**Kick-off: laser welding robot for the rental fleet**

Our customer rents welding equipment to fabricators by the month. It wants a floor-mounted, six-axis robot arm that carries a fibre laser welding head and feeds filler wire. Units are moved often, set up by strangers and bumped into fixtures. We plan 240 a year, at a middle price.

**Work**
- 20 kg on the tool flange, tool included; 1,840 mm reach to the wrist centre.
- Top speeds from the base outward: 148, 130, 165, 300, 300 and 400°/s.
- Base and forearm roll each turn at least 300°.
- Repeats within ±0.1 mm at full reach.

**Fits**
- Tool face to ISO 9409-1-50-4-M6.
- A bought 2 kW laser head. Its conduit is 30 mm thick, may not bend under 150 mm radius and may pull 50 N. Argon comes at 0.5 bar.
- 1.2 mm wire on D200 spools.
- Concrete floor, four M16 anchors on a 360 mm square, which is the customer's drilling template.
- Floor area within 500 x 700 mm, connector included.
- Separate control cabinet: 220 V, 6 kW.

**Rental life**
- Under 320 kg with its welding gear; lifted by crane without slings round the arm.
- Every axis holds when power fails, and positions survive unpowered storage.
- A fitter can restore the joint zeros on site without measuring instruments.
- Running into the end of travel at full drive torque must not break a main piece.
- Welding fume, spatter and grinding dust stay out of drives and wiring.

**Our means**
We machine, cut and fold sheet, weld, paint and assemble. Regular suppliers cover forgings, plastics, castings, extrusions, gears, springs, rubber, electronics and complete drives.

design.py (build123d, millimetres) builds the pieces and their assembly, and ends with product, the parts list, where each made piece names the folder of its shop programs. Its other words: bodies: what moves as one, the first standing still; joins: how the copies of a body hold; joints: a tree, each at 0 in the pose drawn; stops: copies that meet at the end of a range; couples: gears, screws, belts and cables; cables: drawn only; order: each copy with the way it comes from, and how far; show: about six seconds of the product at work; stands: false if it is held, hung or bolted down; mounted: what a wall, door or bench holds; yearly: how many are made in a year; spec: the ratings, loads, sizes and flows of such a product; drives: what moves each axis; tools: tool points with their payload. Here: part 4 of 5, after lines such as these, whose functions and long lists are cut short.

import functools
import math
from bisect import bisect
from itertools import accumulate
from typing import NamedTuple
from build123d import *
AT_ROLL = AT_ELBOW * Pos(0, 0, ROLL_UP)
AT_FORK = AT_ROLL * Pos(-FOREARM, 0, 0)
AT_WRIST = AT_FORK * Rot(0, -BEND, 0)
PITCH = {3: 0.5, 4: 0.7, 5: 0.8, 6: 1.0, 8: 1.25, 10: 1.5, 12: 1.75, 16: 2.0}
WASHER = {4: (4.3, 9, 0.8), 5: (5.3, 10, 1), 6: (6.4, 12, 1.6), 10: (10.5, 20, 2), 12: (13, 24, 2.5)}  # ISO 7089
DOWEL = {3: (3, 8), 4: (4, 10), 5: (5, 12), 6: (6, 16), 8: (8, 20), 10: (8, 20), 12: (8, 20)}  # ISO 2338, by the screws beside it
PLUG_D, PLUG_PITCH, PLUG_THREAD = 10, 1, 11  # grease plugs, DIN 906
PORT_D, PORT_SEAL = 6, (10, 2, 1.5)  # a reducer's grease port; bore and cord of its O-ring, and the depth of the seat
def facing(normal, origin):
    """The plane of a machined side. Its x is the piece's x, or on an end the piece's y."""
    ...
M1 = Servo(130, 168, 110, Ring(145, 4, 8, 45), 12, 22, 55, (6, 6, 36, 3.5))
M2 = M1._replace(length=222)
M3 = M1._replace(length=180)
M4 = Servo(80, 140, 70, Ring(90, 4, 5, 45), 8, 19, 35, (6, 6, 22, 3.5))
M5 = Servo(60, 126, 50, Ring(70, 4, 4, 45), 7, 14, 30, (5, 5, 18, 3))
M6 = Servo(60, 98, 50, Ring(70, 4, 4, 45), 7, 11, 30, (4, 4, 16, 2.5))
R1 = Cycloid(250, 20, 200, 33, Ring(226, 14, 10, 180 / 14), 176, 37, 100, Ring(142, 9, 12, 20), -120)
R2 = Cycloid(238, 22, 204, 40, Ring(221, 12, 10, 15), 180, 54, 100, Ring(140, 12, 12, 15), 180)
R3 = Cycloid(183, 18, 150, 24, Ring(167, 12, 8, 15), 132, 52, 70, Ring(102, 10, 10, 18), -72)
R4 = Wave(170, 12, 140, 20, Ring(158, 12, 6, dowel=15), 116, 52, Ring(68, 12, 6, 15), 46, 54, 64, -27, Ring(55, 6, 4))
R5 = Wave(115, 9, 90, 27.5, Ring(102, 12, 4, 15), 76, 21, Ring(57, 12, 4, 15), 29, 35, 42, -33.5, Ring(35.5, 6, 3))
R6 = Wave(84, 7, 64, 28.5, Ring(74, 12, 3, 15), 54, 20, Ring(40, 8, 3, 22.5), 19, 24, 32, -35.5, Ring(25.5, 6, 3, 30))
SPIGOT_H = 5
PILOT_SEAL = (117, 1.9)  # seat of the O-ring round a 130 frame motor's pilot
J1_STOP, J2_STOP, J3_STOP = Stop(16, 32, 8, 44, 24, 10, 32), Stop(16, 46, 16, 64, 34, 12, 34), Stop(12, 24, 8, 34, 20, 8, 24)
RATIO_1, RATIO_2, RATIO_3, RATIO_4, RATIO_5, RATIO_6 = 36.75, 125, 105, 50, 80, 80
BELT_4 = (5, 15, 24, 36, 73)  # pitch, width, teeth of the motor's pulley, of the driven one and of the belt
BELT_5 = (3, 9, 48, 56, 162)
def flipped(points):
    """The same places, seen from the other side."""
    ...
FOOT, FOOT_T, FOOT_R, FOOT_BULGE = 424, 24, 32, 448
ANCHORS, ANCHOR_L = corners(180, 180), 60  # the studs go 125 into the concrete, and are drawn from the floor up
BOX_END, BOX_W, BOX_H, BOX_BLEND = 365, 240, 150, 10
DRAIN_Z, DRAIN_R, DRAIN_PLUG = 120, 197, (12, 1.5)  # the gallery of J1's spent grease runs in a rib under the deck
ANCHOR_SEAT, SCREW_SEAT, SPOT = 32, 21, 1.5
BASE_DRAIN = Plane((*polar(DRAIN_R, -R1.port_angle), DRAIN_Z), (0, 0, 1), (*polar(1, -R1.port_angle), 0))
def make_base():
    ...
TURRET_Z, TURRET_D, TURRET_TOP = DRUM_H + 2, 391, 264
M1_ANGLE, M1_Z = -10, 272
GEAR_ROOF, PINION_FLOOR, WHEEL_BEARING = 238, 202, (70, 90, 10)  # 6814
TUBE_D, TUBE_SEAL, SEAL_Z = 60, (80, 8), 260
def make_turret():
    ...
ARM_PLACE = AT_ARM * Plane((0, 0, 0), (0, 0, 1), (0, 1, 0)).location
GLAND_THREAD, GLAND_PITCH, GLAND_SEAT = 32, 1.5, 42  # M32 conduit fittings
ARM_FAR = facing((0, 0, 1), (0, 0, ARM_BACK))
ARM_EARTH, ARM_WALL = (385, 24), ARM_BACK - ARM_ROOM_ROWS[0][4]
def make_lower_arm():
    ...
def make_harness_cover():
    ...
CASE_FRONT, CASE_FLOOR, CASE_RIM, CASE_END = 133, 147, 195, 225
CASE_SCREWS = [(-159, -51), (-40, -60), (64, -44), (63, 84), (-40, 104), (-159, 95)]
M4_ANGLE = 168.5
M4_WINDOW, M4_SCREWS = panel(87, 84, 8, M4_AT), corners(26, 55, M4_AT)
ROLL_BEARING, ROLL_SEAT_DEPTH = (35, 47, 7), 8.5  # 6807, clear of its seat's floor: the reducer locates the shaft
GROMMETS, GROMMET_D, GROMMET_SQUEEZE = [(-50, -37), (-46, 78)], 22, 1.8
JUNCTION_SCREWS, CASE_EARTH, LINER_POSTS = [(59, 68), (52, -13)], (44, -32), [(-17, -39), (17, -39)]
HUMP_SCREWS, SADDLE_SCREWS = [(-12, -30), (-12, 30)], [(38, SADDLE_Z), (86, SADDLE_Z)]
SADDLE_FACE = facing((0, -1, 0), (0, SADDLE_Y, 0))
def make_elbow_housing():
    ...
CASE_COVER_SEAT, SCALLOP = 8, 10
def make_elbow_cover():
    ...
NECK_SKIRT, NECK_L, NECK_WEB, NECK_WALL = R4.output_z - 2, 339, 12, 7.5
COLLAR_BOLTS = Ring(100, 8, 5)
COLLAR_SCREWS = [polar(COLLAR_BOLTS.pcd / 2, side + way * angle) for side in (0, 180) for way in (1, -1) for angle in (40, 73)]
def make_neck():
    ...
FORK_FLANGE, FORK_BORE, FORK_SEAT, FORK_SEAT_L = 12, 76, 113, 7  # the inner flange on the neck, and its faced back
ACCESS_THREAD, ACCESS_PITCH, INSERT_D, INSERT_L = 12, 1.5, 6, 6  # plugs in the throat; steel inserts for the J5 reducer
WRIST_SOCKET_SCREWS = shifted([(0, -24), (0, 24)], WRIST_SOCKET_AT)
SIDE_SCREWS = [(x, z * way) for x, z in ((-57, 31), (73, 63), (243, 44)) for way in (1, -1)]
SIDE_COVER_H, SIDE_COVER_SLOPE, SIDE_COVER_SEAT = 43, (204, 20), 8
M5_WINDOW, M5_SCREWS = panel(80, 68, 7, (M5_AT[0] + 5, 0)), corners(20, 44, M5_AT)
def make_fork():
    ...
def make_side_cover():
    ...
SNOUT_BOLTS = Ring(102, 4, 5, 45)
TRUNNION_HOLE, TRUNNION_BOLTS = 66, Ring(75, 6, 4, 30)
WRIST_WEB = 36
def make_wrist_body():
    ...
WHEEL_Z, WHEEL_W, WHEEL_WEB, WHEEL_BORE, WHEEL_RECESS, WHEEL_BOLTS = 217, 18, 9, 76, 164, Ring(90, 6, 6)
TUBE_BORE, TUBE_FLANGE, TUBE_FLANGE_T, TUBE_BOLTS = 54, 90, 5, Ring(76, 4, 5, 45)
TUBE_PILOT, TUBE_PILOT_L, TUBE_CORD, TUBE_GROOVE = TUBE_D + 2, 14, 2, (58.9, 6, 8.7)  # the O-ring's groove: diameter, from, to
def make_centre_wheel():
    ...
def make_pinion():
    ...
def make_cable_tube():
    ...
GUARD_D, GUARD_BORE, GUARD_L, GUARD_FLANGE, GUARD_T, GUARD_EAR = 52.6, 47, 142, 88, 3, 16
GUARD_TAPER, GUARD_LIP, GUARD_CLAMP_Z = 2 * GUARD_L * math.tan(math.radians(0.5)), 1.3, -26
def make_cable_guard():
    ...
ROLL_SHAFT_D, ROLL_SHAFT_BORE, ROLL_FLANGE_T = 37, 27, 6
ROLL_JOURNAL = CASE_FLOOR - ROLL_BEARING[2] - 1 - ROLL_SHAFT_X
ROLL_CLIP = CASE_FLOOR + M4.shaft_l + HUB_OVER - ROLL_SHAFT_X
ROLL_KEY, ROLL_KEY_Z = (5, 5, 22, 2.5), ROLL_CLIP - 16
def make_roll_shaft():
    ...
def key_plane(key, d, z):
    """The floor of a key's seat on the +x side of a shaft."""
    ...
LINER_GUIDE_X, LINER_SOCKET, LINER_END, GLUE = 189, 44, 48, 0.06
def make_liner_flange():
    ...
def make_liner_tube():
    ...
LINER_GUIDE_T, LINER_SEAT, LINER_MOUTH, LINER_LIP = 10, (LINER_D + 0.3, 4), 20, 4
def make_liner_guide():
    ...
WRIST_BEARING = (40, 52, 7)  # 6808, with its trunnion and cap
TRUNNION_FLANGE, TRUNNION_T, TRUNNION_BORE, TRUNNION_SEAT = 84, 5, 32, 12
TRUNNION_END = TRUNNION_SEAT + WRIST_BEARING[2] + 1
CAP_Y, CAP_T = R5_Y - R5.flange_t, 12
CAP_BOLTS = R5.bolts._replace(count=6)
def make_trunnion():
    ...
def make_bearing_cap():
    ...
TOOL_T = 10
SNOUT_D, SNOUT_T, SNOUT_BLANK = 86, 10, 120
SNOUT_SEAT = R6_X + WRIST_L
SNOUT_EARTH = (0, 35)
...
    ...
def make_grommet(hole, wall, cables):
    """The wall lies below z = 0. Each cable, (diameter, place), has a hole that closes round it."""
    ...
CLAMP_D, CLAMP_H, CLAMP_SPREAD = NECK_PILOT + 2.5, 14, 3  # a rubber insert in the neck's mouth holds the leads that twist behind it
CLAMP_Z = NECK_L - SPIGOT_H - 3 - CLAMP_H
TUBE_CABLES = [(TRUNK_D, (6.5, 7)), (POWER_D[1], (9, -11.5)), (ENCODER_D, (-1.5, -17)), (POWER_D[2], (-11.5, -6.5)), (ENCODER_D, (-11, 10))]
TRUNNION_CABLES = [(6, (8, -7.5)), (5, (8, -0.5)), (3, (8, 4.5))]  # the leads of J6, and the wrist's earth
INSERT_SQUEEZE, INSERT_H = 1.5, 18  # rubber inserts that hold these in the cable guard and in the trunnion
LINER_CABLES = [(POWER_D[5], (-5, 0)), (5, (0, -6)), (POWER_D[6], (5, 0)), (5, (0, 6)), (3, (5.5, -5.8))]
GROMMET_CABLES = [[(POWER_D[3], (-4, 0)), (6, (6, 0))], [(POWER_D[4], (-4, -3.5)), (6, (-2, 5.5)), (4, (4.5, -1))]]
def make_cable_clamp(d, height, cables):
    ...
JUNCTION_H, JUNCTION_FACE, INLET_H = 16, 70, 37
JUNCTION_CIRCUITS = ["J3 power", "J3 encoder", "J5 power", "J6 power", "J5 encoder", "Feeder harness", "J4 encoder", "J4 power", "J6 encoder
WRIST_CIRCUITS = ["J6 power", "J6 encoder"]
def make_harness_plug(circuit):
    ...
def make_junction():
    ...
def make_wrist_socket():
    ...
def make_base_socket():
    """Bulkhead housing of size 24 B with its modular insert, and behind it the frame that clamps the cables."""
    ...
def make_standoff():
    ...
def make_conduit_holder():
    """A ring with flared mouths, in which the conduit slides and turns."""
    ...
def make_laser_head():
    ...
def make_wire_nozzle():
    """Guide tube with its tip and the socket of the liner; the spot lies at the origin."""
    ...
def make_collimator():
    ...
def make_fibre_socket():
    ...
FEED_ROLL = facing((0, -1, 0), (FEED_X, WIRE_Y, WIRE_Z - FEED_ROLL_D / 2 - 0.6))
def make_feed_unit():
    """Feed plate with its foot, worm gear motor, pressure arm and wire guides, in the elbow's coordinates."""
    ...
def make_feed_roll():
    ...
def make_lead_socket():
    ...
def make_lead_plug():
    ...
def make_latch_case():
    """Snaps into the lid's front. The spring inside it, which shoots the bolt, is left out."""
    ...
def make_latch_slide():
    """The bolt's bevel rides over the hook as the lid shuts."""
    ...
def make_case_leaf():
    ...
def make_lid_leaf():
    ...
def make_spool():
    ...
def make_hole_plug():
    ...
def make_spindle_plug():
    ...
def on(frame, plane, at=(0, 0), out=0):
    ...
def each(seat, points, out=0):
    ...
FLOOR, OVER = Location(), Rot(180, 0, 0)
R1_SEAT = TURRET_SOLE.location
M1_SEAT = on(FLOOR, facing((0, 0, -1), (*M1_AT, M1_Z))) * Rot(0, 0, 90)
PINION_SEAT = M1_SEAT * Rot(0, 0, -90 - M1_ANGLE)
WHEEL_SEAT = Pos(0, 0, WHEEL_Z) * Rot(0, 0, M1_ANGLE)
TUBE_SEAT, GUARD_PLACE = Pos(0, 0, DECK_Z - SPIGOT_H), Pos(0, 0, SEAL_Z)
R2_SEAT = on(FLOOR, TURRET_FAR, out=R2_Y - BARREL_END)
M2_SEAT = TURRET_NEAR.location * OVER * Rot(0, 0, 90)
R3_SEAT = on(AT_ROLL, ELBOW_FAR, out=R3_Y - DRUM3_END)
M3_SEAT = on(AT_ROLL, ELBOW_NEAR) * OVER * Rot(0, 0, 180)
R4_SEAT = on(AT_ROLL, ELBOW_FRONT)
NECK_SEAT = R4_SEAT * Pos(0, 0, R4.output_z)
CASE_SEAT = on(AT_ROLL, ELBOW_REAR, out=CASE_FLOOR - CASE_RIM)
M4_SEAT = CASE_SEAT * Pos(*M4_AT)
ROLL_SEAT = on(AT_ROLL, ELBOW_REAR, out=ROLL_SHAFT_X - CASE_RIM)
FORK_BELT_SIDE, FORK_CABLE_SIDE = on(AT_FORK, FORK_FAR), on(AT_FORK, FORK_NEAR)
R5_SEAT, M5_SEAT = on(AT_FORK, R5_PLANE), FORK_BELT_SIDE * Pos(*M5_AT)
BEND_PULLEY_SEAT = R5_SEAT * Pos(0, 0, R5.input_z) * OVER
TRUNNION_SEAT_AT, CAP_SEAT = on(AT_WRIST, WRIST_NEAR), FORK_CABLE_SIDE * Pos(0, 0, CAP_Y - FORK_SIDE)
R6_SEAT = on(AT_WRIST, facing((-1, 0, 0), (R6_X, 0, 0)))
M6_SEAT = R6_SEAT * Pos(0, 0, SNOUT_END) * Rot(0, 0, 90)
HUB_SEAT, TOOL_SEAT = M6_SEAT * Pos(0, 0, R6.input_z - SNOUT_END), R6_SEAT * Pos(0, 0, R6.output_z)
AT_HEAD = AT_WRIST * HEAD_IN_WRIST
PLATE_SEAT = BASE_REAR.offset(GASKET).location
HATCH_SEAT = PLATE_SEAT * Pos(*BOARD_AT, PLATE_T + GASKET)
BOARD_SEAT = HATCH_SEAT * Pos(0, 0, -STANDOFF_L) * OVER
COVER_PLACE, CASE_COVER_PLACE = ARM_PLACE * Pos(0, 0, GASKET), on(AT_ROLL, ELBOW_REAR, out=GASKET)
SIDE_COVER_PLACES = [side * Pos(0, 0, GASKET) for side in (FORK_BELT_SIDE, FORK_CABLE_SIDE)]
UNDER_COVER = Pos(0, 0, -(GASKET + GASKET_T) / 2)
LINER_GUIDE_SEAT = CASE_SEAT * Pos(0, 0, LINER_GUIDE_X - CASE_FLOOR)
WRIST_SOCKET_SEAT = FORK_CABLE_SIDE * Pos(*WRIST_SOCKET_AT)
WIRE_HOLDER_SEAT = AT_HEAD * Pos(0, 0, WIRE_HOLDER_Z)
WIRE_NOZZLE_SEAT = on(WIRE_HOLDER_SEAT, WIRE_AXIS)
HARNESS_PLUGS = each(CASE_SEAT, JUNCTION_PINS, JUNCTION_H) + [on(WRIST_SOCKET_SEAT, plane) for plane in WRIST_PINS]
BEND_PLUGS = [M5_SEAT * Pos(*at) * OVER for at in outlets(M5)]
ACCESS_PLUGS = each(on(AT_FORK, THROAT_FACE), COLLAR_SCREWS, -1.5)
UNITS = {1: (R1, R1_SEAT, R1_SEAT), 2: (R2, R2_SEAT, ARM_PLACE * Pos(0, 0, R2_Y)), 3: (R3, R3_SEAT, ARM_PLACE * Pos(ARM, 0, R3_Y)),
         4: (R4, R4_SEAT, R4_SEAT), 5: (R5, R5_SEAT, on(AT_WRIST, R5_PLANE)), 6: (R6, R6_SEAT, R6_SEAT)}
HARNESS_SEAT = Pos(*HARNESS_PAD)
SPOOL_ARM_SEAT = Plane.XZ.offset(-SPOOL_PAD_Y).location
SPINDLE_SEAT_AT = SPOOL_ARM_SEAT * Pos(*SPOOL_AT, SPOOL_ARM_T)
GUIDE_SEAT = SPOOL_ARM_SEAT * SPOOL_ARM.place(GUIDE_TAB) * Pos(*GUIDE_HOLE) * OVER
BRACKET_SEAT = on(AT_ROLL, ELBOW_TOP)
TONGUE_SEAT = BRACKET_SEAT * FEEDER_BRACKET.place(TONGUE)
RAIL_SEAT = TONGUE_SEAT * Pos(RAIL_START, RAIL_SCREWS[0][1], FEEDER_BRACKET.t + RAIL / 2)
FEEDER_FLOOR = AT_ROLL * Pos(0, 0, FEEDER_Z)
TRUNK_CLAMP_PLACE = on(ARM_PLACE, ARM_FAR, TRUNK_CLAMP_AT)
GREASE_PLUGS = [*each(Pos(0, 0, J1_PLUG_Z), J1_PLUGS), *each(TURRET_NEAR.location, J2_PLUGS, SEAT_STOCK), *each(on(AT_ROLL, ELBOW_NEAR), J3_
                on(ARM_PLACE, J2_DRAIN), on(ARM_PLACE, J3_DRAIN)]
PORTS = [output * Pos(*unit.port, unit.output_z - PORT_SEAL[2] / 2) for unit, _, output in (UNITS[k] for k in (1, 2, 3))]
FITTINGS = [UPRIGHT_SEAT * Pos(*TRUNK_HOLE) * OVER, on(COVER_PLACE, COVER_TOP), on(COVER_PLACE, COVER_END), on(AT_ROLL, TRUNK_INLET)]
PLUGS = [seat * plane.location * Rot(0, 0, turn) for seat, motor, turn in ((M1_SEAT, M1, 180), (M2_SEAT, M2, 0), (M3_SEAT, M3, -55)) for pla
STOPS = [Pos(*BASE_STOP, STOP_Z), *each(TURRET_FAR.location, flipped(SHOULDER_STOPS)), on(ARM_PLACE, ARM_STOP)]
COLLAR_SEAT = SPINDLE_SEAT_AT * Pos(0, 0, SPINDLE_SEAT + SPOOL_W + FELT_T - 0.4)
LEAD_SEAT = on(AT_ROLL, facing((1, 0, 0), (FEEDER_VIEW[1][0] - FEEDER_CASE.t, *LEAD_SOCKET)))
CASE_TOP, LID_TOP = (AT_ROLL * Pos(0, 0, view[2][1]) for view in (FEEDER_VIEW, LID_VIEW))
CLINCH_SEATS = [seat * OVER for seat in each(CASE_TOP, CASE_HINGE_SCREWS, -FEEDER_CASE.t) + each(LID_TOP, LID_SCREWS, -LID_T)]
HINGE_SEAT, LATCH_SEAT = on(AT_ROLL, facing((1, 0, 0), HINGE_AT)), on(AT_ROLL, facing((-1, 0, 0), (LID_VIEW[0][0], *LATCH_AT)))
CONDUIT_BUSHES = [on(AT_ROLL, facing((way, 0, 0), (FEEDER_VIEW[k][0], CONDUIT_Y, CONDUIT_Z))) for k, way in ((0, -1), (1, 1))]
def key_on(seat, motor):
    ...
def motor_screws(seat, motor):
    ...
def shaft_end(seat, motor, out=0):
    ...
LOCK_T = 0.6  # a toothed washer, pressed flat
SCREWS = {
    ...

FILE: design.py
    "J3 gear screw": (8, 25, "j3 rotor", [M3_SEAT * Pos(0, 0, INPUT_GEAR_SEAT)]),
    "J3 motor screw": (8, 25, "elbow", motor_screws(M3_SEAT, M3)),
    "J4 case screw": (6, 25, "elbow", each(R4_SEAT, R4.bolts.points, R4.flange_t)),
    "Roll shaft screw": (4, 12, "j4 shaft", each(ROLL_SEAT, R4.input_bolts.points, ROLL_FLANGE_T)),
    "J4 motor screw": (5, 14, "elbow", motor_screws(M4_SEAT, M4)),
    "J4 pulley screw": (8, 20, "j4 rotor", [shaft_end(M4_SEAT, M4, 3)]),
    "Roll plate screw": (5, 16, "elbow", each(CASE_SEAT, M4_SCREWS, ROLL_PLATE.t + WASHER[5][2])),
    "Junction screw": (5, 25, "elbow", each(CASE_SEAT, JUNCTION_SCREWS, JUNCTION_H)),
    "Liner guide screw": (5, 65, "elbow", each(LINER_GUIDE_SEAT, LINER_POSTS, LINER_GUIDE_T)),
    "Elbow earth screw": (5, 10, "elbow", each(CASE_SEAT, [CASE_EARTH], LOCK_T)),
    "Elbow cover screw": (5, 16, "elbow", each(CASE_COVER_PLACE, CASE_SCREWS, CASE_COVER_SEAT)),
    "Feeder bracket screw": (6, 16, "elbow", each(AT_ROLL, HUMP_SCREWS, FEEDER_Z)),
    "Feeder side screw": (6, 16, "elbow", each(on(AT_ROLL, SADDLE_FACE), SADDLE_SCREWS, FEEDER_T + WASHER[6][2])),
    "Feeder case screw": (5, 8, "elbow", each(FEEDER_FLOOR, FEEDER_SCREWS, FEEDER_CASE.t)),
    "Feed unit screw": (5, 10, "elbow", each(FEEDER_FLOOR * OVER, flipped(FEED_SCREWS))),
    "Hinge screw": (4, 6, "elbow", each(CASE_TOP, CASE_HINGE_SCREWS, HINGE_T)),
    "Lid screw": (4, 6, "lid", each(LID_TOP, LID_SCREWS, HINGE_T)),
    "Rail screw": (5, 25, "elbow", each(TONGUE_SEAT, RAIL_SCREWS, FEEDER_BRACKET.t + RAIL)),
    "Holder screw": (5, 16, "elbow", each(RAIL_SEAT, HOLDER_AT, RAIL / 2 + 6)),
    "J4 output screw": (6, 25, "forearm", each(NECK_SEAT, R4.output_bolts.points, NECK_WEB + PRESSURE_RING.t)),
    "Collar screw": (5, 25, "forearm", each(NECK_SEAT, COLLAR_SCREWS, NECK_L + FORK_FLANGE + WASHER[5][2])),
    "Wrist socket screw": (4, 12, "forearm", each(FORK_CABLE_SIDE, WRIST_SOCKET_SCREWS, 4)),
    "J5 case screw": (4, 16, "forearm", each(R5_SEAT * OVER, R5.bolts.points)),
    "Bend pulley screw": (3, 8, "j5 shaft", each(BEND_PULLEY_SEAT, R5.input_bolts.points, 3)),
    "J5 motor screw": (4, 12, "forearm", motor_screws(M5_SEAT, M5)),
    "J5 pulley screw": (5, 12, "j5 rotor", [shaft_end(M5_SEAT, M5, 2)]),
    "Bend plate screw": (4, 14, "forearm", each(FORK_BELT_SIDE, M5_SCREWS, BEND_PLATE.t + WASHER[4][2])),
    "Bearing cap screw": (4, 18, "forearm", each(CAP_SEAT, CAP_BOLTS.points, CAP_T)),
    "Side cover screw": (4, 16, "forearm", [place for side in SIDE_COVER_PLACES for place in each(side, SIDE_SCREWS, SIDE_COVER_SEAT)]),
    "J5 output screw": (4, 12, "wrist", each(on(AT_WRIST, facing((0, -1, 0), (0, WRIST_WEB, 0))), R5.output_bolts.points)),
    "Trunnion screw": (4, 12, "wrist", each(TRUNNION_SEAT_AT, TRUNNION_BOLTS.points, TRUNNION_T)),
    "Snout screw": (5, 20, "wrist", each(R6_SEAT, SNOUT_BOLTS.points, SNOUT_SEAT + SNOUT_T)),
    "J6 motor screw": (4, 16, "wrist", motor_screws(M6_SEAT, M6)),
    "Wrist earth screw": (3, 6, "wrist", each(on(R6_SEAT, SNOUT_BACK), [SNOUT_EARTH], LOCK_T)),
    "J6 case screw": (3, 16, "wrist", each(R6_SEAT, R6.bolts.points, R6.flange_t)),
    "Drive hub screw": (3, 12, "j6 rotor", each(HUB_SEAT * OVER, R6.input_bolts.points, HUB_T)),
    "Tool flange screw": (3, 12, "flange", each(TOOL_SEAT, R6.output_bolts.points, TOOL_T - TOOL_CBORE)),
    "Head bracket screw": (6, 20, "flange", each(TOOL_SEAT, TOOL_BOLTS.points, TOOL_T + BRACKET_T)),
    "Head screw": (5, 35, "flange", each(on(AT_WRIST, BRACKET_LEG), HEAD_SCREWS)),
    "Wire holder screw": (4, 18, "flange", [on(WIRE_HOLDER_SEAT, WIRE_CLAMP)]),
}


def screws(name):
    size, length, _, places = SCREWS[name]
    return [place * make_screw(size, length) for place in places]


WASHERS = {name.replace("screw", "washer"): name for name in ("J2 output screw", "J3 output screw", "Collar screw", "Roll plate screw", "Feeder side screw", "Bend plate screw", "Guard screw")}  # on cast aluminium, on plastic and over slots


def washers(name):
    size, _, _, places = SCREWS[WASHERS[name]]
    return [place * Pos(0, 0, -WASHER[size][2]) * make_ring(*WASHER[size]) for place in places]


def harness_plugs(circuit):
    plug = make_harness_plug(circuit)
    return [place * plug for place, name in zip(HARNESS_PLUGS, JUNCTION_CIRCUITS + WRIST_CIRCUITS) if name == circuit]


def dowels(k):
    """The shank in the reducer and the head in the link, with its lands along the bolt circle: the case's, then the output's."""
    unit, case, output = UNITS[k]
    places = (case, unit.bolts, Pos(0, 0, unit.flange_t) if unit is R5 else OVER), (output, unit.output_bolts, Pos(0, 0, unit.output_z))
    return [seat * Rot(0, 0, ring.dowel) * Pos(ring.pcd / 2, 0) * face * make_diamond_pin(*DOWEL[ring.size]) for seat, ring, face in places]


if __name__ == "__main__":
    anchor_stud = make_stud(16, ANCHOR_L)
    anchor_nut = make_nut(16, 24, 14.8)
    anchor_washer = make_ring(17, 30, 3)
    stop_sleeve = make_stop_sleeve(J2_STOP)
    stop_ring = make_stop_ring(J2_STOP)
    earth_nut = make_nut(6, 10, 5.2)
    standoff = make_standoff()
    motor_o_ring = make_o_ring(M1.pilot, RING_CORD)
    motor_plug = make_motor_plug(MOTOR_PLUGS[0])
    encoder_plug = make_motor_plug(MOTOR_PLUGS[1])
    port_o_ring = make_o_ring(*PORT_SEAL[:2])
    end_washer = make_ring(9, 26, 3)
    grease_plug = make_screw_plug(PLUG_D)
    access_plug = make_screw_plug(ACCESS_THREAD)
    thread_insert = make_ring(4, INSERT_D, INSERT_L)
    liner_post = make_ring(5.3, 10, LINER_GUIDE_X - CASE_FLOOR)
    head_dowel = make_dowel(*HEAD_DOWEL)
    side_gasket = make_gasket(SIDE_GASKET)
    conduit_fitting = make_conduit_fitting()
    conduit_holder = make_conduit_holder()
    slide_bush = make_slide_bush()
    hole_plug = make_hole_plug()
    clinch_nut = make_clinch_nut()
    side_cover = make_side_cover()
    assembly = Compound(children=[
        FLOOR * make_base(),  # Base-1
        Pos(249, -BOX_W / 2, 0) * Rot(88, 0, 0) * Pos(0, 84) * make_rating_plate(),  # Rating plate-1
        *[place * anchor_stud for place in each(Pos(0, 0, ANCHOR_L), ANCHORS)],  # Anchor stud
        *[place * anchor_nut for place in each(Pos(0, 0, FOOT_T - SPOT + 3), ANCHORS)],  # Anchor nut
        *[place * anchor_washer for place in each(Pos(0, 0, FOOT_T - SPOT), ANCHORS)],  # Anchor washer
        *[place * stop_sleeve for place in STOPS[1:3]],  # Stop sleeve
        *[place * stop_ring for place in STOPS[1:3]],  # Stop ring
        STOPS[0] * make_stop_sleeve(J1_STOP),  # Base stop sleeve-1
        STOPS[0] * make_stop_ring(J1_STOP),  # Base stop ring-1
        PLATE_SEAT * UNDER_COVER * make_gasket(PLATE_GASKET),  # Plate gasket-1
        HATCH_SEAT * UNDER_COVER * make_gasket(HATCH_GASKET),  # Hatch gasket-1
        HATCH_SEAT * make_battery_hatch(),  # Battery hatch-1
        PLATE_SEAT * make_connector_plate(),  # Connector plate-1
        PLATE_SEAT * Pos(*SOCKET_AT, PLATE_T) * make_base_socket(),  # Base socket-1
        *[place * earth_nut for place in [PLATE_SEAT * Pos(*EARTH_AT, z) for z in (PLATE_T + LOCK_T, PLATE_T + LOCK_T + 5.2)]],  # Earth nut
        PLATE_SEAT * Pos(*EARTH_AT, PLATE_T) * make_ring(6.4, 11, LOCK_T),  # Base toothed washer-1
        CASE_SEAT * Pos(*CASE_EARTH) * make_ring(5.3, 10, LOCK_T),  # Elbow toothed washer-1
        on(R6_SEAT, SNOUT_BACK, SNOUT_EARTH) * make_ring(3.2, 6, LOCK_T),  # Wrist toothed washer-1
        on(ARM_PLACE, ARM_FAR, ARM_EARTH) * make_ring(5.3, 10, LOCK_T),  # Arm toothed washer-1
        NECK_SEAT * Pos(0, 0, CLAMP_Z) * make_cable_clamp(CLAMP_D, CLAMP_H, [(d, (CLAMP_SPREAD * x, -CLAMP_SPREAD * y)) for d, (x, y) in LINER_CABLES]),  # Cable clamp-1
        GUARD_PLACE * make_cable_guard(),  # Cable guard-1
        GUARD_PLACE * Pos(0, 0, GUARD_CLAMP_Z) * make_cable_clamp(GUARD_BORE + 1, INSERT_H, TUBE_CABLES),  # Turret cable clamp-1
        TRUNNION_SEAT_AT * Pos(0, 0, TRUNNION_END + 1 - INSERT_H) * make_cable_clamp(TRUNNION_BORE + INSERT_SQUEEZE, INSERT_H, TRUNNION_CABLES),  # Wrist cable clamp-1
        TRUNK_CLAMP_PLACE * make_trunk_clamp(),  # Trunk clamp-1
        *[place * standoff for place in each(BOARD_SEAT, BOARD_HOLES, -STANDOFF_L)],  # Standoff
        BOARD_SEAT * make_battery_board(),  # Battery board-1
        TUBE_SEAT * make_cable_tube(),  # Cable tube-1
        TUBE_SEAT * Pos(0, 0, sum(TUBE_GROOVE[1:]) / 2) * make_o_ring(TUBE_GROOVE[0], TUBE_CORD),  # Tube O-ring-1
        FLOOR * make_turret(),  # Turret-1
        R1_SEAT * make_cycloid_case(R1),  # J1 reducer case-1
        R1_SEAT * make_cycloid_output(R1),  # J1 reducer output-1
        R1_SEAT * Rot(0, 0, -M1_ANGLE) * make_centre_sleeve(),  # J1 reducer input-1
        R1_SEAT * Pos(0, 0, RING_Z) * make_o_ring(R1.pilot - 2 * RING_SEAT, RING_CORD),  # J1 O-ring-1
        R2_SEAT * make_cycloid_case(R2),  # J2 reducer case-1
        UNITS[2][2] * make_cycloid_output(R2),  # J2 reducer output-1
        M2_SEAT * make_input_gear(),  # J2 reducer input-1
        R2_SEAT * Pos(0, 0, RING_Z) * make_o_ring(R2.pilot - 2 * RING_SEAT, RING_CORD),  # J2 O-ring-1
        R3_SEAT * make_cycloid_case(R3),  # J3 reducer case-1
        UNITS[3][2] * make_cycloid_output(R3),  # J3 reducer output-1
        M3_SEAT * make_input_gear(),  # J3 reducer input-1
        R3_SEAT * Pos(0, 0, RING_Z) * make_o_ring(R3.pilot - 2 * RING_SEAT, RING_CORD),  # J3 O-ring-1
        WHEEL_SEAT * make_centre_wheel(),  # Centre wheel-1
        PINION_SEAT * make_pinion(),  # Pinion-1
        Pos(0, 0, SEAL_Z - TUBE_SEAL[1]) * make_shaft_seal(),  # Tube seal-1
        M1_SEAT * make_motor(M1),  # J1 motor-1
        M1_SEAT * make_encoder(M1),  # J1 encoder-1
        PINION_SEAT * make_rotor(M1),  # J1 rotor-1
        key_on(PINION_SEAT, M1) * make_key(M1.key),  # J1 key-1
        M2_SEAT * make_motor(M2),  # J2 motor-1
        M2_SEAT * make_encoder(M2),  # J2 encoder-1
        M2_SEAT * make_rotor(M2),  # J2 rotor-1
        key_on(M2_SEAT, M2) * make_key(M2.key),  # J2 key-1
        M3_SEAT * make_motor(M3),  # J3 motor-1
        M3_SEAT * make_encoder(M3),  # J3 encoder-1
        M3_SEAT * make_rotor(M3),  # J3 rotor-1
        key_on(M3_SEAT, M3) * make_key(M3.key),  # J3 key-1
        M4_SEAT * make_motor(M4),  # J4 motor-1
        M4_SEAT * make_encoder(M4),  # J4 encoder-1
        M4_SEAT * make_rotor(M4),  # J4 rotor-1
        key_on(M4_SEAT, M4) * make_key(M4.key),  # J4 key-1
        M5_SEAT * make_motor(M5),  # J5 motor-1
        M5_SEAT * make_encoder(M5),  # J5 encoder-1
        M5_SEAT * make_rotor(M5),  # J5 rotor-1
        key_on(M5_SEAT, M5) * make_key(M5.key),  # J5 key-1
        M6_SEAT * make_motor(M6),  # J6 motor-1
        M6_SEAT * make_encoder(M6),  # J6 encoder-1
        M6_SEAT * make_rotor(M6),  # J6 rotor-1
        key_on(M6_SEAT, M6) * make_key(M6.key),  # J6 key-1
        *[place * motor_o_ring for place in [seat * Pos(0, 0, PILOT_SEAL[1] / 2) for seat in (M1_SEAT, M2_SEAT, M3_SEAT)]],  # Motor O-ring
        *[place * motor_plug for place in PLUGS[::2]],  # Motor plug
        *[place * encoder_plug for place in PLUGS[1::2]],  # Encoder plug
        *harness_plugs("J3 power"),  # J3 power plug
        *harness_plugs("J3 encoder"),  # J3 encoder plug
        *harness_plugs("J4 power"),  # J4 power plug
        *harness_plugs("J4 encoder"),  # J4 encoder plug
        *harness_plugs("J5 power"),  # J5 power plug
        *harness_plugs("J5 encoder"),  # J5 encoder plug
        *harness_plugs("J6 power"),  # J6 power plug
        *harness_plugs("J6 encoder"),  # J6 encoder plug
        *harness_plugs("Feeder harness"),  # Feeder harness plug
        BEND_PLUGS[0] * make_bend_plug(OUTLETS[0]),  # Bend motor plug-1
        BEND_PLUGS[1] * make_bend_plug(OUTLETS[1]),  # Bend encoder plug-1
        *dowels(1),  # J1 dowel
        *dowels(2),  # J2 dowel
        *dowels(3),  # J3 dowel
        *dowels(4),  # J4 dowel
        *dowels(5),  # J5 dowel
        *dowels(6),  # J6 dowel
        *[place * end_washer for place in [shaft_end(PINION_SEAT, M1), shaft_end(M4_SEAT, M4)]],  # End washer
        shaft_end(M5_SEAT, M5) * make_ring(5.5, 18, 2),  # Small end washer-1
        *[place * grease_plug for place in GREASE_PLUGS],  # Grease plug
        BASE_DRAIN.location * make_screw_plug(DRAIN_PLUG[0]),  # Drain plug-1
        *[place * port_o_ring for place in PORTS],  # Port O-ring
        HARNESS_SEAT * make_harness_bracket(),  # Harness bracket-1

        *[place * conduit_fitting for place in (FITTINGS[0], *FITTINGS[2:])],  # Conduit fitting
        FITTINGS[1] * make_conduit_fitting(1),  # Swivel fitting-1
        FITTINGS[0] * Pos(0, 0, -HARNESS_BRACKET.t - 6) * make_nut(GLAND_THREAD, 38, 6),  # Fitting nut-1
        SPOOL_ARM_SEAT * make_spool_arm(),  # Spool arm-1
        SPINDLE_SEAT_AT * make_spindle(),  # Spindle-1
        SPINDLE_SEAT_AT * Pos(0, 0, -SPOOL_ARM_T) * OVER * make_lock_nut(),  # Spindle nut-1
        SPINDLE_SEAT_AT * Pos(0, 0, SPINDLE_FLOOR) * make_ring(10.5, 30, 2.5),  # Spindle washer-1
        SPINDLE_SEAT_AT * Pos(0, 0, SPINDLE_SEAT) * make_spool(),  # Spool-1
        SPINDLE_SEAT_AT * Pos(0, 0, SPINDLE_SEAT + 4) * make_ring(104, SPOOL_D - 14, SPOOL_W - 8),  # Wire coil-1
        SPINDLE_SEAT_AT * Pos(0, 0, SPINDLE_SEAT + SPOOL_W - 0.4) * make_ring(51, 74, FELT_T),  # Brake felt-1
        COLLAR_SEAT * make_spool_collar(),  # Spool collar-1
        on(COLLAR_SEAT, COLLAR_LOCK, out=-1) * make_set_screw(5, 12),  # Collar set screw-1
        SPINDLE_SEAT_AT * Pos(0, 0, SPINDLE_L) * make_spindle_plug(),  # Spindle plug-1
        GUIDE_SEAT * make_wire_guide(),  # Wire guide-1
        on(GUIDE_SEAT, GUIDE_LOCK) * make_set_screw(4, 5),  # Guide set screw-1
        GUIDE_SEAT * Pos(0, 0, -SPOOL_ARM_T) * OVER * make_nut(12, 18, 6),  # Guide nut-1
        ARM_PLACE * make_lower_arm(),  # Lower arm-1
        COVER_PLACE * make_harness_cover(),  # Harness cover-1
        on(COVER_PLACE, ARM_FAR) * UNDER_COVER * make_gasket(HARNESS_GASKET),  # Harness gasket-1
        STOPS[3] * make_stop_sleeve(J3_STOP),  # Elbow stop sleeve-1
        STOPS[3] * make_stop_ring(J3_STOP),  # Elbow stop ring-1
        AT_ROLL * make_elbow_housing(),  # Elbow housing-1
        CASE_COVER_PLACE * make_elbow_cover(),  # Elbow cover-1
        CASE_COVER_PLACE * UNDER_COVER * make_gasket(ELBOW_GASKET),  # Elbow gasket-1
        R4_SEAT * make_wave_housing(R4),  # J4 reducer case-1
        R4_SEAT * make_wave_output(R4),  # J4 reducer output-1
        R4_SEAT * make_wave_input(R4),  # J4 reducer input-1
        R5_SEAT * make_wave_housing(R5),  # J5 reducer case-1
        UNITS[5][2] * make_wave_output(R5),  # J5 reducer output-1
        R5_SEAT * make_wave_input(R5),  # J5 reducer input-1
        R6_SEAT * make_wave_housing(R6),  # J6 reducer case-1
        R6_SEAT * make_wave_output(R6),  # J6 reducer output-1
        R6_SEAT * Rot(0, 0, 90) * make_wave_input(R6),  # J6 reducer input-1
        ROLL_SEAT * make_roll_shaft(),  # Roll shaft-1
        Pos(0, 0, GEAR_ROOF) * make_race(WHEEL_BEARING, False),  # Wheel bearing inner-1
        Pos(0, 0, GEAR_ROOF) * make_race(WHEEL_BEARING, True),  # Wheel bearing outer-1
        ROLL_SEAT * Pos(0, 0, ROLL_JOURNAL) * make_race(ROLL_BEARING, False),  # Roll bearing inner-1
        ROLL_SEAT * Pos(0, 0, ROLL_JOURNAL) * make_race(ROLL_BEARING, True),  # Roll bearing outer-1
        TRUNNION_SEAT_AT * Pos(0, 0, TRUNNION_SEAT) * make_race(WRIST_BEARING, False),  # Wrist bearing inner-1
        TRUNNION_SEAT_AT * Pos(0, 0, TRUNNION_SEAT) * make_race(WRIST_BEARING, True),  # Wrist bearing outer-1
        ROLL_SEAT * key_plane(ROLL_KEY, ROLL_BEARING[0], ROLL_KEY_Z).location * make_key(ROLL_KEY),  # Roll key-1
        CASE_SEAT * make_roll_pulley(),  # Roll pulley-1
        ROLL_SEAT * Pos(0, 0, ROLL_CLIP) * Rot(0, 0, 180) * make_circlip(),  # Roll circlip-1
        M4_SEAT * make_roll_motor_plate(),  # Roll motor plate-1
        M4_SEAT * make_motor_pulley(M4, BELT_4, BELT_4_Z),  # J4 motor pulley-1
        CASE_SEAT * Pos(0, 0, BELT_4_Z) * Rot(0, 0, M4_ANGLE) * make_belt(BELT_4),  # Roll belt-1
        CASE_SEAT * make_junction(),  # Harness junction-1
        CASE_SEAT * Pos(*GROMMETS[0]) * make_grommet(GROMMET_D + GROMMET_SQUEEZE, 17, GROMMET_CABLES[0]),  # Case grommet-1
        CASE_SEAT * Pos(*GROMMETS[1]) * make_grommet(GROMMET_D + GROMMET_SQUEEZE, 17, GROMMET_CABLES[1]),  # Upper case grommet-1
        LINER_GUIDE_SEAT * make_liner_guide(),  # Liner guide-1
        *[place * liner_post for place in each(CASE_SEAT, LINER_POSTS)],  # Liner post
        BRACKET_SEAT * make_feeder_bracket(),  # Feeder bracket-1
        RAIL_SEAT * make_conduit_rail(),  # Conduit rail-1
        *[place * conduit_holder for place in each(RAIL_SEAT, HOLDER_AT, RAIL / 2)],  # Conduit holder
        on(AT_ROLL, CASE_PLANE) * make_feeder_case(),  # Feeder case-1
        on(AT_ROLL, LID_PLANE) * make_feeder_lid(),  # Feeder lid-1
        on(AT_ROLL, LID_PLANE, WINDOW[3], -PANE.t) * make_feeder_pane(),  # Feeder pane-1
        LATCH_SEAT * make_latch_case(),  # Latch case-1
        LATCH_SEAT * make_latch_slide(),  # Latch slide-1
        HINGE_SEAT * make_case_leaf(),  # Case leaf-1
        HINGE_SEAT * make_lid_leaf(),  # Lid leaf-1
        *[place * slide_bush for place in CONDUIT_BUSHES],  # Slide bush
        *[place * hole_plug for place in each(AT_ROLL, FEEDER_SCREWS[1::2], FEEDER_VIEW[2][1])],  # Hole plug
        AT_ROLL * make_feed_unit(),  # Feed unit-1
        on(AT_ROLL, FEED_ROLL) * make_feed_roll(),  # Feed roll-1
        LEAD_SEAT * make_lead_socket(),  # Feeder socket-1
        LEAD_SEAT * make_lead_plug(),  # Feeder plug-1
        LEAD_SEAT * Pos(0, 0, FEEDER_CASE.t) * make_nut(SOCKET_THREAD, 14, 2),  # Socket nut-1
        *[place * clinch_nut for place in CLINCH_SEATS],  # Clinch nut
        NECK_SEAT * make_neck(),  # Neck-1
        NECK_SEAT * Pos(0, 0, NECK_WEB) * make_pressure_ring(),  # Pressure ring-1
        NECK_SEAT * Pos(*COLLAR_BOLTS.pin, NECK_L - DOWEL[5][1] / 2) * make_dowel(*DOWEL[5]),  # Collar dowel-1
        NECK_SEAT * make_liner_flange(),  # Liner flange-1
        NECK_SEAT * Pos(0, 0, LINER_SOCKET) * OVER * make_liner_tube(),  # Liner tube-1
        AT_FORK * make_fork(),  # Fork-1
        *[place * side_cover for place in SIDE_COVER_PLACES],  # Side cover
        *[place * UNDER_COVER * side_gasket for place in SIDE_COVER_PLACES],  # Side gasket
        *[place * access_plug for place in ACCESS_PLUGS],  # Access plug
        *[place * thread_insert for place in each(R5_SEAT, R5.bolts.points, R5.flange_t + 0.1)],  # Thread insert
        WRIST_SOCKET_SEAT * make_wrist_socket(),  # Wrist socket-1
        M5_SEAT * make_bend_motor_plate(),  # Bend motor plate-1
        M5_SEAT * make_motor_pulley(M5, BELT_5, BELT_5_Z),  # J5 motor pulley-1
        BEND_PULLEY_SEAT * make_bend_pulley(),  # Bend pulley-1
        FORK_BELT_SIDE * Pos(0, 0, BELT_5_Z) * make_belt(BELT_5),  # Bend belt-1
        CAP_SEAT * make_bearing_cap(),  # Bearing cap-1
        AT_WRIST * make_wrist_body(),  # Wrist body-1
        TRUNNION_SEAT_AT * make_trunnion(),  # Trunnion-1
        R6_SEAT * make_snout(),  # Snout-1
        HUB_SEAT * make_drive_hub(),  # Drive hub-1
        TOOL_SEAT * make_tool_flange(),  # Tool flange-1
        TOOL_SEAT * Pos(*TOOL_PIN, TOOL_T - 8) * make_dowel(6, 16),  # Tool dowel-1
        AT_WRIST * make_head_bracket(),  # Head bracket-1
        on(AT_HEAD, HEAD_SEAT) * make_head_spacer(),  # Head spacer-1
        AT_HEAD * make_laser_head(),  # Laser head-1
        AT_HEAD * make_collimator(),  # Collimator-1
        AT_HEAD * make_fibre_socket(),  # Fibre socket-1
        AT_HEAD * Pos(0, 0, HEAD_LOW) * make_nozzle_tube(),  # Nozzle tube-1
        AT_HEAD * Pos(0, 0, HEAD_LOW - BARREL_L) * make_nozzle(),  # Nozzle-1
        *[place * head_dowel for place in each(on(AT_HEAD, HEAD_SEAT), HEAD_PINS, -7)],  # Head dowel
        WIRE_HOLDER_SEAT * make_wire_holder(),  # Wire holder-1
        WIRE_NOZZLE_SEAT * make_wire_nozzle(),  # Wire nozzle-1
        on(WIRE_HOLDER_SEAT, WIRE_LOCK, out=WIRE_TUBE_D / 2 + 5 - WIRE_LOCK.origin.X) * make_set_screw(4, 5),  # Wire set screw-1
        *screws("J1 output screw"),  # J1 output screw
        *screws("Cable tube screw"),  # Cable tube screw
        *screws("Connector plate screw"),  # Connector plate screw
        *screws("Base socket screw"),  # Base socket screw
        *screws("Standoff screw"),  # Standoff screw
        *screws("Board screw"),  # Board screw
        *screws("J1 stop screw"),  # J1 stop screw
        *screws("Earth screw"),  # Earth screw
        *screws("J1 case screw"),  # J1 case screw
        *screws("Centre wheel screw"),  # Centre wheel screw
        *screws("Pinion screw"),  # Pinion screw
        *screws("J1 motor screw"),  # J1 motor screw
        *screws("J2 case screw"),  # J2 case screw
        *screws("J2 gear screw"),  # J2 gear screw
        *screws("J2 motor screw"),  # J2 motor screw
        *screws("J2 stop screw"),  # J2 stop screw
        *screws("Harness bracket screw"),  # Harness bracket screw
        *screws("Spool arm screw"),  # Spool arm screw
        *screws("Spindle screw"),  # Spindle screw
        *screws("J2 output screw"),  # J2 output screw
        *screws("J3 output screw"),  # J3 output screw
        *screws("J3 stop screw"),  # J3 stop screw
        *screws("Harness cover screw"),  # Harness cover screw
        *screws("J3 case screw"),  # J3 case screw
        *screws("J3 gear screw"),  # J3 gear screw
        *screws("J3 motor screw"),  # J3 motor screw
        *screws("J4 case screw"),  # J4 case screw
        *screws("Roll shaft screw"),  # Roll shaft screw
        *screws("J4 motor screw"),  # J4 motor screw
        *screws("J4 pulley screw"),  # J4 pulley screw
        *screws("Roll plate screw"),  # Roll plate screw
        *screws("Junction screw"),  # Junction screw
        *screws("Elbow earth screw"),  # Elbow earth screw
        *screws("Elbow cover screw"),  # Elbow cover screw
        *screws("Feeder bracket screw"),  # Feeder bracket screw
        *screws("Feeder side screw"),  # Feeder side screw
        *screws("Feeder case screw"),  # Feeder case screw
        *screws("Feed unit screw"),  # Feed unit screw
        *screws("Lid screw"),  # Lid screw
        *screws("Rail screw"),  # Rail screw
        *screws("Holder screw"),  # Holder screw
        *screws("J4 output screw"),  # J4 output screw
        *screws("Collar screw"),  # Collar screw
        *screws("J5 case screw"),  # J5 case screw
        *screws("Bend pulley screw"),  # Bend pulley screw
        *screws("J5 motor screw"),  # J5 motor screw
        *screws("J5 pulley screw"),  # J5 pulley screw
        *screws("Bend plate screw"),  # Bend plate screw
        *screws("Bearing cap screw"),  # Bearing cap screw
        *screws("Side cover screw"),  # Side cover screw
        *screws("J5 output screw"),  # J5 output screw
        *screws("Trunnion screw"),  # Trunnion screw
        *screws("Snout screw"),  # Snout screw
        *screws("J6 motor screw"),  # J6 motor screw
        *screws("Wrist earth screw"),  # Wrist earth screw
        *screws("J6 case screw"),  # J6 case screw
        *screws("Drive hub screw"),  # Drive hub screw
        *screws("Tool flange screw"),  # Tool flange screw
        *screws("Head bracket screw"),  # Head bracket screw
        *screws("Head screw"),  # Head screw
        *screws("Hatch screw"),  # Hatch screw
        *screws("Liner guide screw"),  # Liner guide screw
        *screws("Wrist socket screw"),  # Wrist socket screw
        *screws("Wire holder screw"),  # Wire holder screw
        *screws("Guard screw"),  # Guard screw
        *screws("Trunk clamp screw"),  # Trunk clamp screw
        *screws("Arm earth screw"),  # Arm earth screw
        *screws("Hinge screw"),  # Hinge screw
        *washers("Guard washer"),  # Guard washer
        *washers("J2 output washer"),  # J2 output washer
        *washers("J3 output washer"),  # J3 output washer
        *washers("Collar washer"),  # Collar washer
        *washers("Roll plate washer"),  # Roll plate washer
        *washers("Feeder side washer"),  # Feeder side washer
        *washers("Bend plate washer"),  # Bend plate washer
    ])


# ---------------------------------------------------------------- the product
ORANGE = "#f4701e paint"
MOTORS = {k: f"AC servo motor 220 V {text}, with 24 V spring brake, 17-bit absolute encoder, thermal protector and shaft seal" for k, text in enumerate(
    ("2 kW, 130 frame, 9.5 N m, 11 A", "3 kW, 130 frame, 14.3 N m, 16 A", "1.5 kW, 130 frame, 7.2 N m, 8 A", "750 W, 80 frame, 2.4 N m, 4.2 A", "400 W, 60 frame, 1.27 N m, 2.6 A", "200 W, 60 frame, 0.64 N m, 1.6 A"), 1)}
REDUCERS = {1: "cycloidal reducer, hollow, size 100, 36.75 to 1, 980 N m", 2: "cycloidal reducer, size 160, 125 to 1, 1600 N m", 3: "cycloidal reducer, size 60, 105 to 1, 600 N m",
            **{k: f"hollow strain wave reducer with piloted output, size {size}, {ratio} to 1, {torque} N m, tilting moment {tilt} N m"
               for k, size, ratio, torque, tilt in ((4, 40, RATIO_4, 137, 849), (5, 25, RATIO_5, 63, 258), (6, 17, RATIO_6, 22, 124))}}
FEEDER = "wire feed unit, two rolls, with worm gear motor 24 V 40 W"
LASER = "fibre laser welding head, water cooled, QBH socket, with wobble motor 24 V 20 W"
LATCH = "snap-in slide latch 22 x 44, sprung, with a bevelled bolt"
HINGE = "cranked hinge 120 x 60 x 2, pin 4"
COUNTS = {"Anchor stud": 4, "Anchor washer": 4, "Anchor nut": 4, "Earth nut": 2, "Standoff": 4, "Clinch nut": len(CLINCH_SEATS), "Liner post": 2, "Side gasket": 2, "Head dowel": 2,
          "Access plug": len(ACCESS_PLUGS), "Thread insert": R5.bolts.count, **{f"J{k} dowel": 2 for k in UNITS}, "Conduit holder": 2, "Slide bush": 2, "Side cover": 2, "Hole plug": 2,
          **{name: len(entry[3]) for name, entry in SCREWS.items()}, **{name: len(SCREWS[screw][3]) for name, screw in WASHERS.items()}}


def copies(*names):
    return [copy for name in names for copy in ([name] if name.rpartition("-")[2].isdigit() else [f"{name}-{k + 1}" for k in range(COUNTS.get(name, 1))])]


def made(folder, material, finish, threads=()):
    return {"folder": folder, "material": material, "finish": finish, **({"threads": threads} if threads else {})}


def bought(name, material, finish, grams, threads=(), **more):
    return {"bought": name, "material": material, "finish": finish, "grams": grams, **({"threads": threads} if threads else {}), **more}


def diamond_pin(d, length):
    return bought(f"diamond locating pin {d} x {length}, hardened, with a round shank to press in", "alloy steel", "bright steel", round(0.005 * d * d * length, 1))


def xyz(vector):
    return [round(v, 3) + 0.0 for v in vector]


def thread(male, d, start, end, pitch=None):
    return {"male": male, "d": d, "pitch": pitch or PITCH[d], "from": xyz(start), "to": xyz(end)}


def holes(d, points, z0, z1, pitch=None):
    return [thread(False, d, (*p, z0), (*p, z1), pitch) for p in points]


def stud(d, z0, z1, pitch=None):
    return [thread(True, d, (0, 0, z0), (0, 0, z1), pitch)]


def output_threads(unit):
    return holes(unit.output_bolts.size, unit.output_bolts.points, unit.output_z, unit.output_z - output_depth(unit))


def input_threads(unit):
    return holes(unit.input_bolts.size, unit.input_bolts.points, unit.input_z, -unit.depth - 0.4)


def shaft_thread(motor):
    return holes(end_thread(motor), [(0, 0)], motor.shaft_l, motor.shaft_l - 2.4 * end_thread(motor))


def socket_threads(motor):
    return [thread(True, plug.thread, plane.offset(SOCKET_L).origin, plane.origin, 1) for plane, plug in zip(sockets(motor), MOTOR_PLUGS)]


def head_threads():
    return [thread(False, 5, (HEAD_HALF, *p), (HEAD_HALF - 10, *p)) for p in HEAD_SCREWS] + holes(16, [(0, 0)], HEAD_LOW, HEAD_LOW + 12, 1)


def point(frame, at=(0, 0, 0)):
    return xyz((frame * Pos(*at)).position)


def heading(frame, way=(0, 0, 1)):
    return [round(v, 6) + 0.0 for v in ((frame * Pos(*way)).position - frame.position).normalized()]


# The foundry treats the A356 castings to T6; the list names the plain alloy
PIECES = {
    "Base": made("base", "ductile iron", ORANGE),
    "Rating plate": made("rating_plate", "aluminium 5052-H32", "aluminium"),
    "Anchor stud": bought("bonded floor anchor M16, its part above the floor", "mild steel S235", "blackened steel", 95, stud(16, 0, -40)),
    "Anchor nut": {"bought": "ISO4032 M16"},
    "Anchor washer": {"bought": "ISO7089 M16"},
    "Stop sleeve": bought("end stop for M16: polyurethane ring 64 x 34 bonded to a shouldered, spigoted steel sleeve", "steel C45", "blackened steel", 415),
    "Stop ring": bought("end stop for M16: polyurethane ring 64 x 34 bonded to a shouldered, spigoted steel sleeve", "rubber", "black rubber", 62),
    "Base stop sleeve": bought("end stop for M16: polyurethane ring 44 x 24 bonded to a spigoted steel sleeve", "steel C45", "blackened steel", 120),
    "Base stop ring": bought("end stop for M16: polyurethane ring 44 x 24 bonded to a spigoted steel sleeve", "rubber", "black rubber", 20),
    "Battery hatch": made("battery_hatch", "mild steel S235", "zinc steel"),
    **{f"{name} gasket": made(f"{name.lower()}_gasket", "rubber NBR", "black rubber") for name in ("Plate", "Hatch", "Harness", "Elbow", "Side")},
    **{f"J{k} dowel": diamond_pin(*DOWEL[unit.bolts.size]) for k, (unit, *_) in UNITS.items()},
    "Connector plate": made("connector_plate", "mild steel S235", "zinc steel"),
    "Base socket": bought("heavy-duty modular connector 24 B, bulkhead housing with strain relief frame, keyed, 400 V, 70 A power modules and signal modules", "aluminium A380", "grey paint", 450),
    "Earth nut": {"bought": "ISO4032 M6"},
    "Base toothed washer": bought("toothed lock washer DIN 6798 A 6.4", "spring steel", "zinc steel", 0.4),
    "Elbow toothed washer": bought("toothed lock washer DIN 6798 A 5.3", "spring steel", "zinc steel", 0.3),
    "Arm toothed washer": bought("toothed lock washer DIN 6798 A 5.3", "spring steel", "zinc steel", 0.3),
    "Wrist toothed washer": bought("toothed lock washer DIN 6798 A 3.2", "spring steel", "zinc steel", 0.1),
    "Cable clamp": bought("split rubber cable clamp insert 89.5, five ways", "rubber NBR", "black rubber", 95),
    "Cable guard": made("cable_guard", "PA6", "black plastic"),
    "Turret cable clamp": bought("split rubber cable clamp insert 48, five ways", "rubber NBR", "black rubber", 26),
    "Wrist cable clamp": bought("split rubber cable clamp insert 33.5, three ways", "rubber NBR", "black rubber", 18),
    "Trunk clamp": bought("two-part clamp DIN 3015-1, size 3, for a 22 cable", "PA6", "black plastic", 35),
    "Standoff": bought("hexagon standoff M3 x 10, tapped through", "brass C360", "brass", 1.6, holes(3, [(0, 0)], STANDOFF_L, 0)),
    "Battery board": made("battery_board", "FR4", "green plastic"),
    "Cable tube": made("cable_tube", "steel C45", "blackened steel"),
    "Tube O-ring": bought("O-ring 58 x 2, NBR 70", "rubber NBR", "black rubber", 0.7),
    "Turret": made("turret", "ductile iron", ORANGE),
    "J1 reducer case": bought(REDUCERS[1], "alloy steel", "grey steel", 6100),
    "J1 reducer output": bought(REDUCERS[1], "alloy steel", "bright steel", 10600, output_threads(R1) + holes(5, TUBE_BOLTS.points, R1.output_z + SPIGOT_H, R1.output_z + SPIGOT_H - 10)),
    "J1 reducer input": bought(REDUCERS[1], "alloy steel", "bright steel", 950, holes(6, WHEEL_BOLTS.points, TURRET_Z - WHEEL_Z, TURRET_Z - WHEEL_Z + 11)),
    "J1 O-ring": bought("O-ring 196 x 2.5, NBR 70", "rubber NBR", "black rubber", 4),
    "J2 reducer case": bought(REDUCERS[2], "alloy steel", "grey steel", 6500),
    "J2 reducer output": bought(REDUCERS[2], "alloy steel", "bright steel", 11500, output_threads(R2)),
    "J2 reducer input": bought(REDUCERS[2], "alloy steel", "bright steel", 500),
    "J2 O-ring": bought("O-ring 200 x 2.5, NBR 70", "rubber NBR", "black rubber", 4),
    "J3 reducer case": bought(REDUCERS[3], "alloy steel", "grey steel", 3200),
    "J3 reducer output": bought(REDUCERS[3], "alloy steel", "bright steel", 5300, output_threads(R3)),
    "J3 reducer input": bought(REDUCERS[3], "alloy steel", "bright steel", 500),
    "J3 O-ring": bought("O-ring 146 x 2.5, NBR 70", "rubber NBR", "black rubber", 4),
    "Centre wheel": made("centre_wheel", "case-hardening steel 16MnCr5", "bright steel"),
    "Pinion": made("pinion", "case-hardening steel 16MnCr5", "bright steel"),
    "Tube seal": bought("rotary shaft seal 60 x 80 x 8, type A, nbr", "rubber NBR", "black rubber", 35),
    "J1 motor": bought(MOTORS[1], "aluminium A380", "black paint", 6200, socket_threads(M1)),
    "J1 encoder": bought(MOTORS[1], "PBT-GF30", "black plastic", 300),
    "J1 rotor": bought(MOTORS[1], "alloy steel", "bright steel", 2200, shaft_thread(M1)),
    "J1 key": bought("parallel key DIN 6885 A 6 x 6 x 36", "steel C45", "bright steel", 10),
    "J2 motor": bought(MOTORS[2], "aluminium A380", "black paint", 8600, socket_threads(M2)),
    "J2 encoder": bought(MOTORS[2], "PBT-GF30", "black plastic", 300),
    "J2 rotor": bought(MOTORS[2], "alloy steel", "bright steel", 3100, shaft_thread(M2)),
    "J2 key": bought("parallel key DIN 6885 A 6 x 6 x 36", "steel C45", "bright steel", 10),
    "J3 motor": bought(MOTORS[3], "aluminium A380", "black paint", 6200, socket_threads(M3)),
    "J3 encoder": bought(MOTORS[3], "PBT-GF30", "black plastic", 300),
    "J3 rotor": bought(MOTORS[3], "alloy steel", "bright steel", 2100, shaft_thread(M3)),
    "J3 key": bought("parallel key DIN 6885 A 6 x 6 x 36", "steel C45", "bright steel", 10),
    "J4 motor": bought(MOTORS[4], "aluminium A380", "aluminium", 2100),
    "J4 encoder": bought(MOTORS[4], "PBT-GF30", "black plastic", 90),
    "J4 rotor": bought(MOTORS[4], "alloy steel", "bright steel", 700, shaft_thread(M4)),
    "J4 key": bought("parallel key DIN 6885 A 6 x 6 x 22", "steel C45", "bright steel", 6),
    "J5 motor": bought(MOTORS[5], "aluminium A380", "aluminium", 1200),
    "J5 encoder": bought(MOTORS[5], "PBT-GF30", "black plastic", 90, [thread(True, d, at, (*at[:2], -M5.length), 1) for d, at in zip(OUTLETS, outlets(M5))]),
    "J5 rotor": bought(MOTORS[5], "alloy steel", "bright steel", 350, shaft_thread(M5)),
    "J5 key": bought("parallel key DIN 6885 A 5 x 5 x 18", "steel C45", "bright steel", 3),
    "J6 motor": bought(MOTORS[6], "aluminium A380", "aluminium", 850),
    "J6 encoder": bought(MOTORS[6], "PBT-GF30", "black plastic", 90),
    "J6 rotor": bought(MOTORS[6], "alloy steel", "bright steel", 230),
    "J6 key": bought("parallel key DIN 6885 A 4 x 4 x 16", "steel C45", "bright steel", 2),
    "Motor O-ring": bought("O-ring 110 x 2.5, NBR 70", "rubber NBR", "black rubber", 2),
    "Motor plug": bought("angled servo power plug M32, keyed, 400 V 60 A, with brake contacts", "aluminium A380", "nickel", 150, holes(MOTOR_PLUGS[0].thread, [(0, 0)], 2, SOCKET_L, 1)),
    "Encoder plug": bought("angled encoder plug M22, keyed, 12 contacts, 160 V 7 A", "aluminium A380", "nickel", 70, holes(MOTOR_PLUGS[1].thread, [(0, 0)], 2, SOCKET_L, 1)),
    "Bend motor plug": bought("servo power plug M12, keyed, 6 contacts, 400 V 12 A", "PA6-GF30 V0", "black plastic", 6, holes(OUTLETS[0], [(0, 0)], -4, 0, 1)),
    "Bend encoder plug": bought("encoder plug M8, keyed, 8 contacts, 30 V 1.5 A", "PA6-GF30 V0", "black plastic", 3, holes(OUTLETS[1], [(0, 0)], -4, 0, 1)),
    **{f"J{k} power plug": bought(f"latching crimp plug 13 x 18, keyed, coding {code}, 6 contacts, 400 V 30 A", "PA6 V0", "white plastic", 5) for k, code in enumerate("ABCD", 3)},
    **{f"J{k} encoder plug": bought(f"latching crimp signal plug 14 x 14, keyed, coding {code}, 9 contacts, 50 V 3 A", "PA6 V0", "black plastic", 4) for k, code in enumerate("ABCD", 3)},
    "Feeder harness plug": bought("latching crimp plug 8 x 19, keyed, 2 contacts, 125 V 10 A", "PA6 V0", "blue plastic", 3),
    "End washer": bought("shaft end washer 9 x 26 x 3", "mild steel S235", "zinc steel", 11),
    "Small end washer": bought("large washer DIN 440, 5.5 x 18 x 2", "mild steel S235", "zinc steel", 4),
    "Grease plug": bought("taper screw plug DIN 906 M10 x 1", "mild steel S235", "zinc steel", 4, stud(PLUG_D, 0, -8, PLUG_PITCH)),
    "Drain plug": bought("taper screw plug DIN 906 M12 x 1.5", "mild steel S235", "zinc steel", 6, stud(DRAIN_PLUG[0], 0, -8, DRAIN_PLUG[1])),
    "Port O-ring": bought("O-ring 10 x 2, NBR 70", "rubber NBR", "black rubber", 0.15),
    "Harness bracket": made("harness_bracket", "structural steel S355", ORANGE),
    "Conduit fitting": bought("split conduit fitting M32 x 1.5 with seal and strain relief", "PA6", "black plastic", 25, stud(GLAND_THREAD, 0, -12, GLAND_PITCH)),
    "Swivel fitting": bought("split swivel conduit fitting M32 x 1.5 with a wiper, in which a 22 cable turns freely", "PA6", "black plastic", 25, stud(GLAND_THREAD, 0, -12, GLAND_PITCH)),
    "Fitting nut": bought("lock nut M32 x 1.5", "PA6", "black plastic", 5, holes(GLAND_THREAD, [(0, 0)], 0, 6, GLAND_PITCH)),
    "Spool arm": made("spool_arm", "structural steel S355", "black paint"),
    "Spindle": made("spindle", "acetal (POM)", "white plastic", stud(SPINDLE_D, SPINDLE_L, SPINDLE_THREAD, 2)),
    "Spindle nut": {"bought": "ISO7040 M10"},
    "Spindle washer": bought("large washer ISO 7093, 10.5 x 30 x 2.5", "mild steel S235", "zinc steel", 12),
    "Spool": bought("wire spool D200 with 5 kg of 1.2 mm filler wire", "PS", "black plastic", 300),
    "Wire coil": bought("wire spool D200 with 5 kg of 1.2 mm filler wire", "stainless steel 304", "bright steel", 5000),
    "Brake felt": bought("felt washer 51 x 74 x 3", "felt", "black felt", 2),
    "Spool collar": made("spool_collar", "acetal (POM)", "black plastic", holes(SPINDLE_D, [(0, 0)], COLLAR_L, 0, 2)),
    "Collar set screw": bought("nylon-tipped grub screw M5 x 12", "alloy steel", "blackened steel", 1.2, stud(5, 0, -12)),
    "Spindle plug": bought("round tube plug for a 36 bore", "LDPE", "black plastic", 10),
    "Wire guide": made("wire_guide", "brass C360", "nickel", stud(12, -14, -2)),
    "Guide set screw": {"bought": "ISO4026 M4x5"},
    "Guide nut": {"bought": "ISO4035 M12"},
    "Lower arm": made("lower_arm", "aluminium A356", ORANGE),
    "Harness cover": made("harness_cover", "aluminium A356", ORANGE),
    "Elbow stop sleeve": bought("end stop for M12: polyurethane ring 34 x 20 bonded to a spigoted steel sleeve", "steel C45", "blackened steel", 58),
    "Elbow stop ring": bought("end stop for M12: polyurethane ring 34 x 20 bonded to a spigoted steel sleeve", "rubber", "black rubber", 11),
    "Elbow housing": made("elbow_housing", "aluminium A356", ORANGE),
    "Elbow cover": made("elbow_cover", "aluminium A356", ORANGE),
    "J4 reducer case": bought(REDUCERS[4], "alloy steel", "bright steel", 4100),
    "J4 reducer output": bought(REDUCERS[4], "bearing steel", "bright steel", 3150, output_threads(R4)),
    "J4 reducer input": bought(REDUCERS[4], "alloy steel", "bright steel", 450, input_threads(R4)),
    "J5 reducer case": bought(REDUCERS[5], "alloy steel", "bright steel", 1428),
    "J5 reducer output": bought(REDUCERS[5], "bearing steel", "bright steel", 420, output_threads(R5)),

    "J5 reducer input": bought(REDUCERS[5], "alloy steel", "bright steel", 200, input_threads(R5)),
    "J6 reducer case": bought(REDUCERS[6], "alloy steel", "bright steel", 700),
    "J6 reducer output": bought(REDUCERS[6], "bearing steel", "bright steel", 200, output_threads(R6)),
    "J6 reducer input": bought(REDUCERS[6], "alloy steel", "bright steel", 100, input_threads(R6)),
    "Roll shaft": made("roll_shaft", "steel C45", "blackened steel"),
    "Wheel bearing inner": bought("ball bearing 6814 C3, 70 x 90 x 10, 12 kN", "bearing steel", "bright steel", 60),
    "Wheel bearing outer": bought("ball bearing 6814 C3, 70 x 90 x 10, 12 kN", "bearing steel", "bright steel", 75),
    "Roll bearing inner": bought("ball bearing 6807-2RS C3, 35 x 47 x 7, 4.9 kN", "bearing steel", "bright steel", 14),
    "Roll bearing outer": bought("ball bearing 6807-2RS C3, 35 x 47 x 7, 4.9 kN", "bearing steel", "bright steel", 18),
    "Wrist bearing inner": bought("ball bearing 6808-2RS, 40 x 52 x 7, 4.9 kN", "bearing steel", "bright steel", 14),
    "Wrist bearing outer": bought("ball bearing 6808-2RS, 40 x 52 x 7, 4.9 kN", "bearing steel", "bright steel", 18),
    "Roll key": bought("parallel key DIN 6885 A 5 x 5 x 22", "steel C45", "bright steel", 4),
    "Roll pulley": bought("timing pulley HTD 5M, 36 teeth, 15 mm belt, bore 35, keyway", "aluminium 6061-T6", "aluminium", 95),
    "Roll circlip": bought("external circlip DIN 471, 35 x 1.5", "spring steel", "blackened steel", 4, flexible=True),
    "Roll motor plate": made("roll_motor_plate", "mild steel S235", "zinc steel"),
    "J4 motor pulley": bought("timing pulley HTD 5M, 24 teeth, 15 mm belt, bore 19, keyway", "aluminium 6061-T6", "aluminium", 50),
    "Roll belt": bought("timing belt HTD 5M, 15 wide, endless, 365 long, 73 teeth", "rubber", "black rubber", 19, flexible=True),
    "Harness junction": bought("two-part harness junction with nine coded sockets, 400 V 30 A", "PA6-GF30 V0", "grey plastic", 110),
    "Wrist socket": bought("holder with two coded sockets and a cable grip, 400 V 30 A", "PA6-GF30 V0", "grey plastic", 25),
    "Case grommet": bought("split sealing grommet for a 22 hole, cables of 10 and 6", "rubber", "black rubber", 8),
    "Upper case grommet": bought("split sealing grommet for a 22 hole, cables of 7, 6 and 4", "rubber", "black rubber", 8),
    "Liner guide": made("liner_guide", "acetal (POM)", "white plastic"),
    "Liner post": bought("round spacer 5.3 x 10 x 42", "aluminium 6061-T6", "aluminium", 6),
    "Feeder bracket": made("feeder_bracket", "structural steel S355", "black paint"),
    "Conduit rail": made("conduit_rail", "aluminium 6063-T6", "#5a4646 anodised aluminium"),
    "Conduit holder": bought("conduit guide ring with lid, in which a 30 mm conduit slides", "PA6", "black plastic", 20),
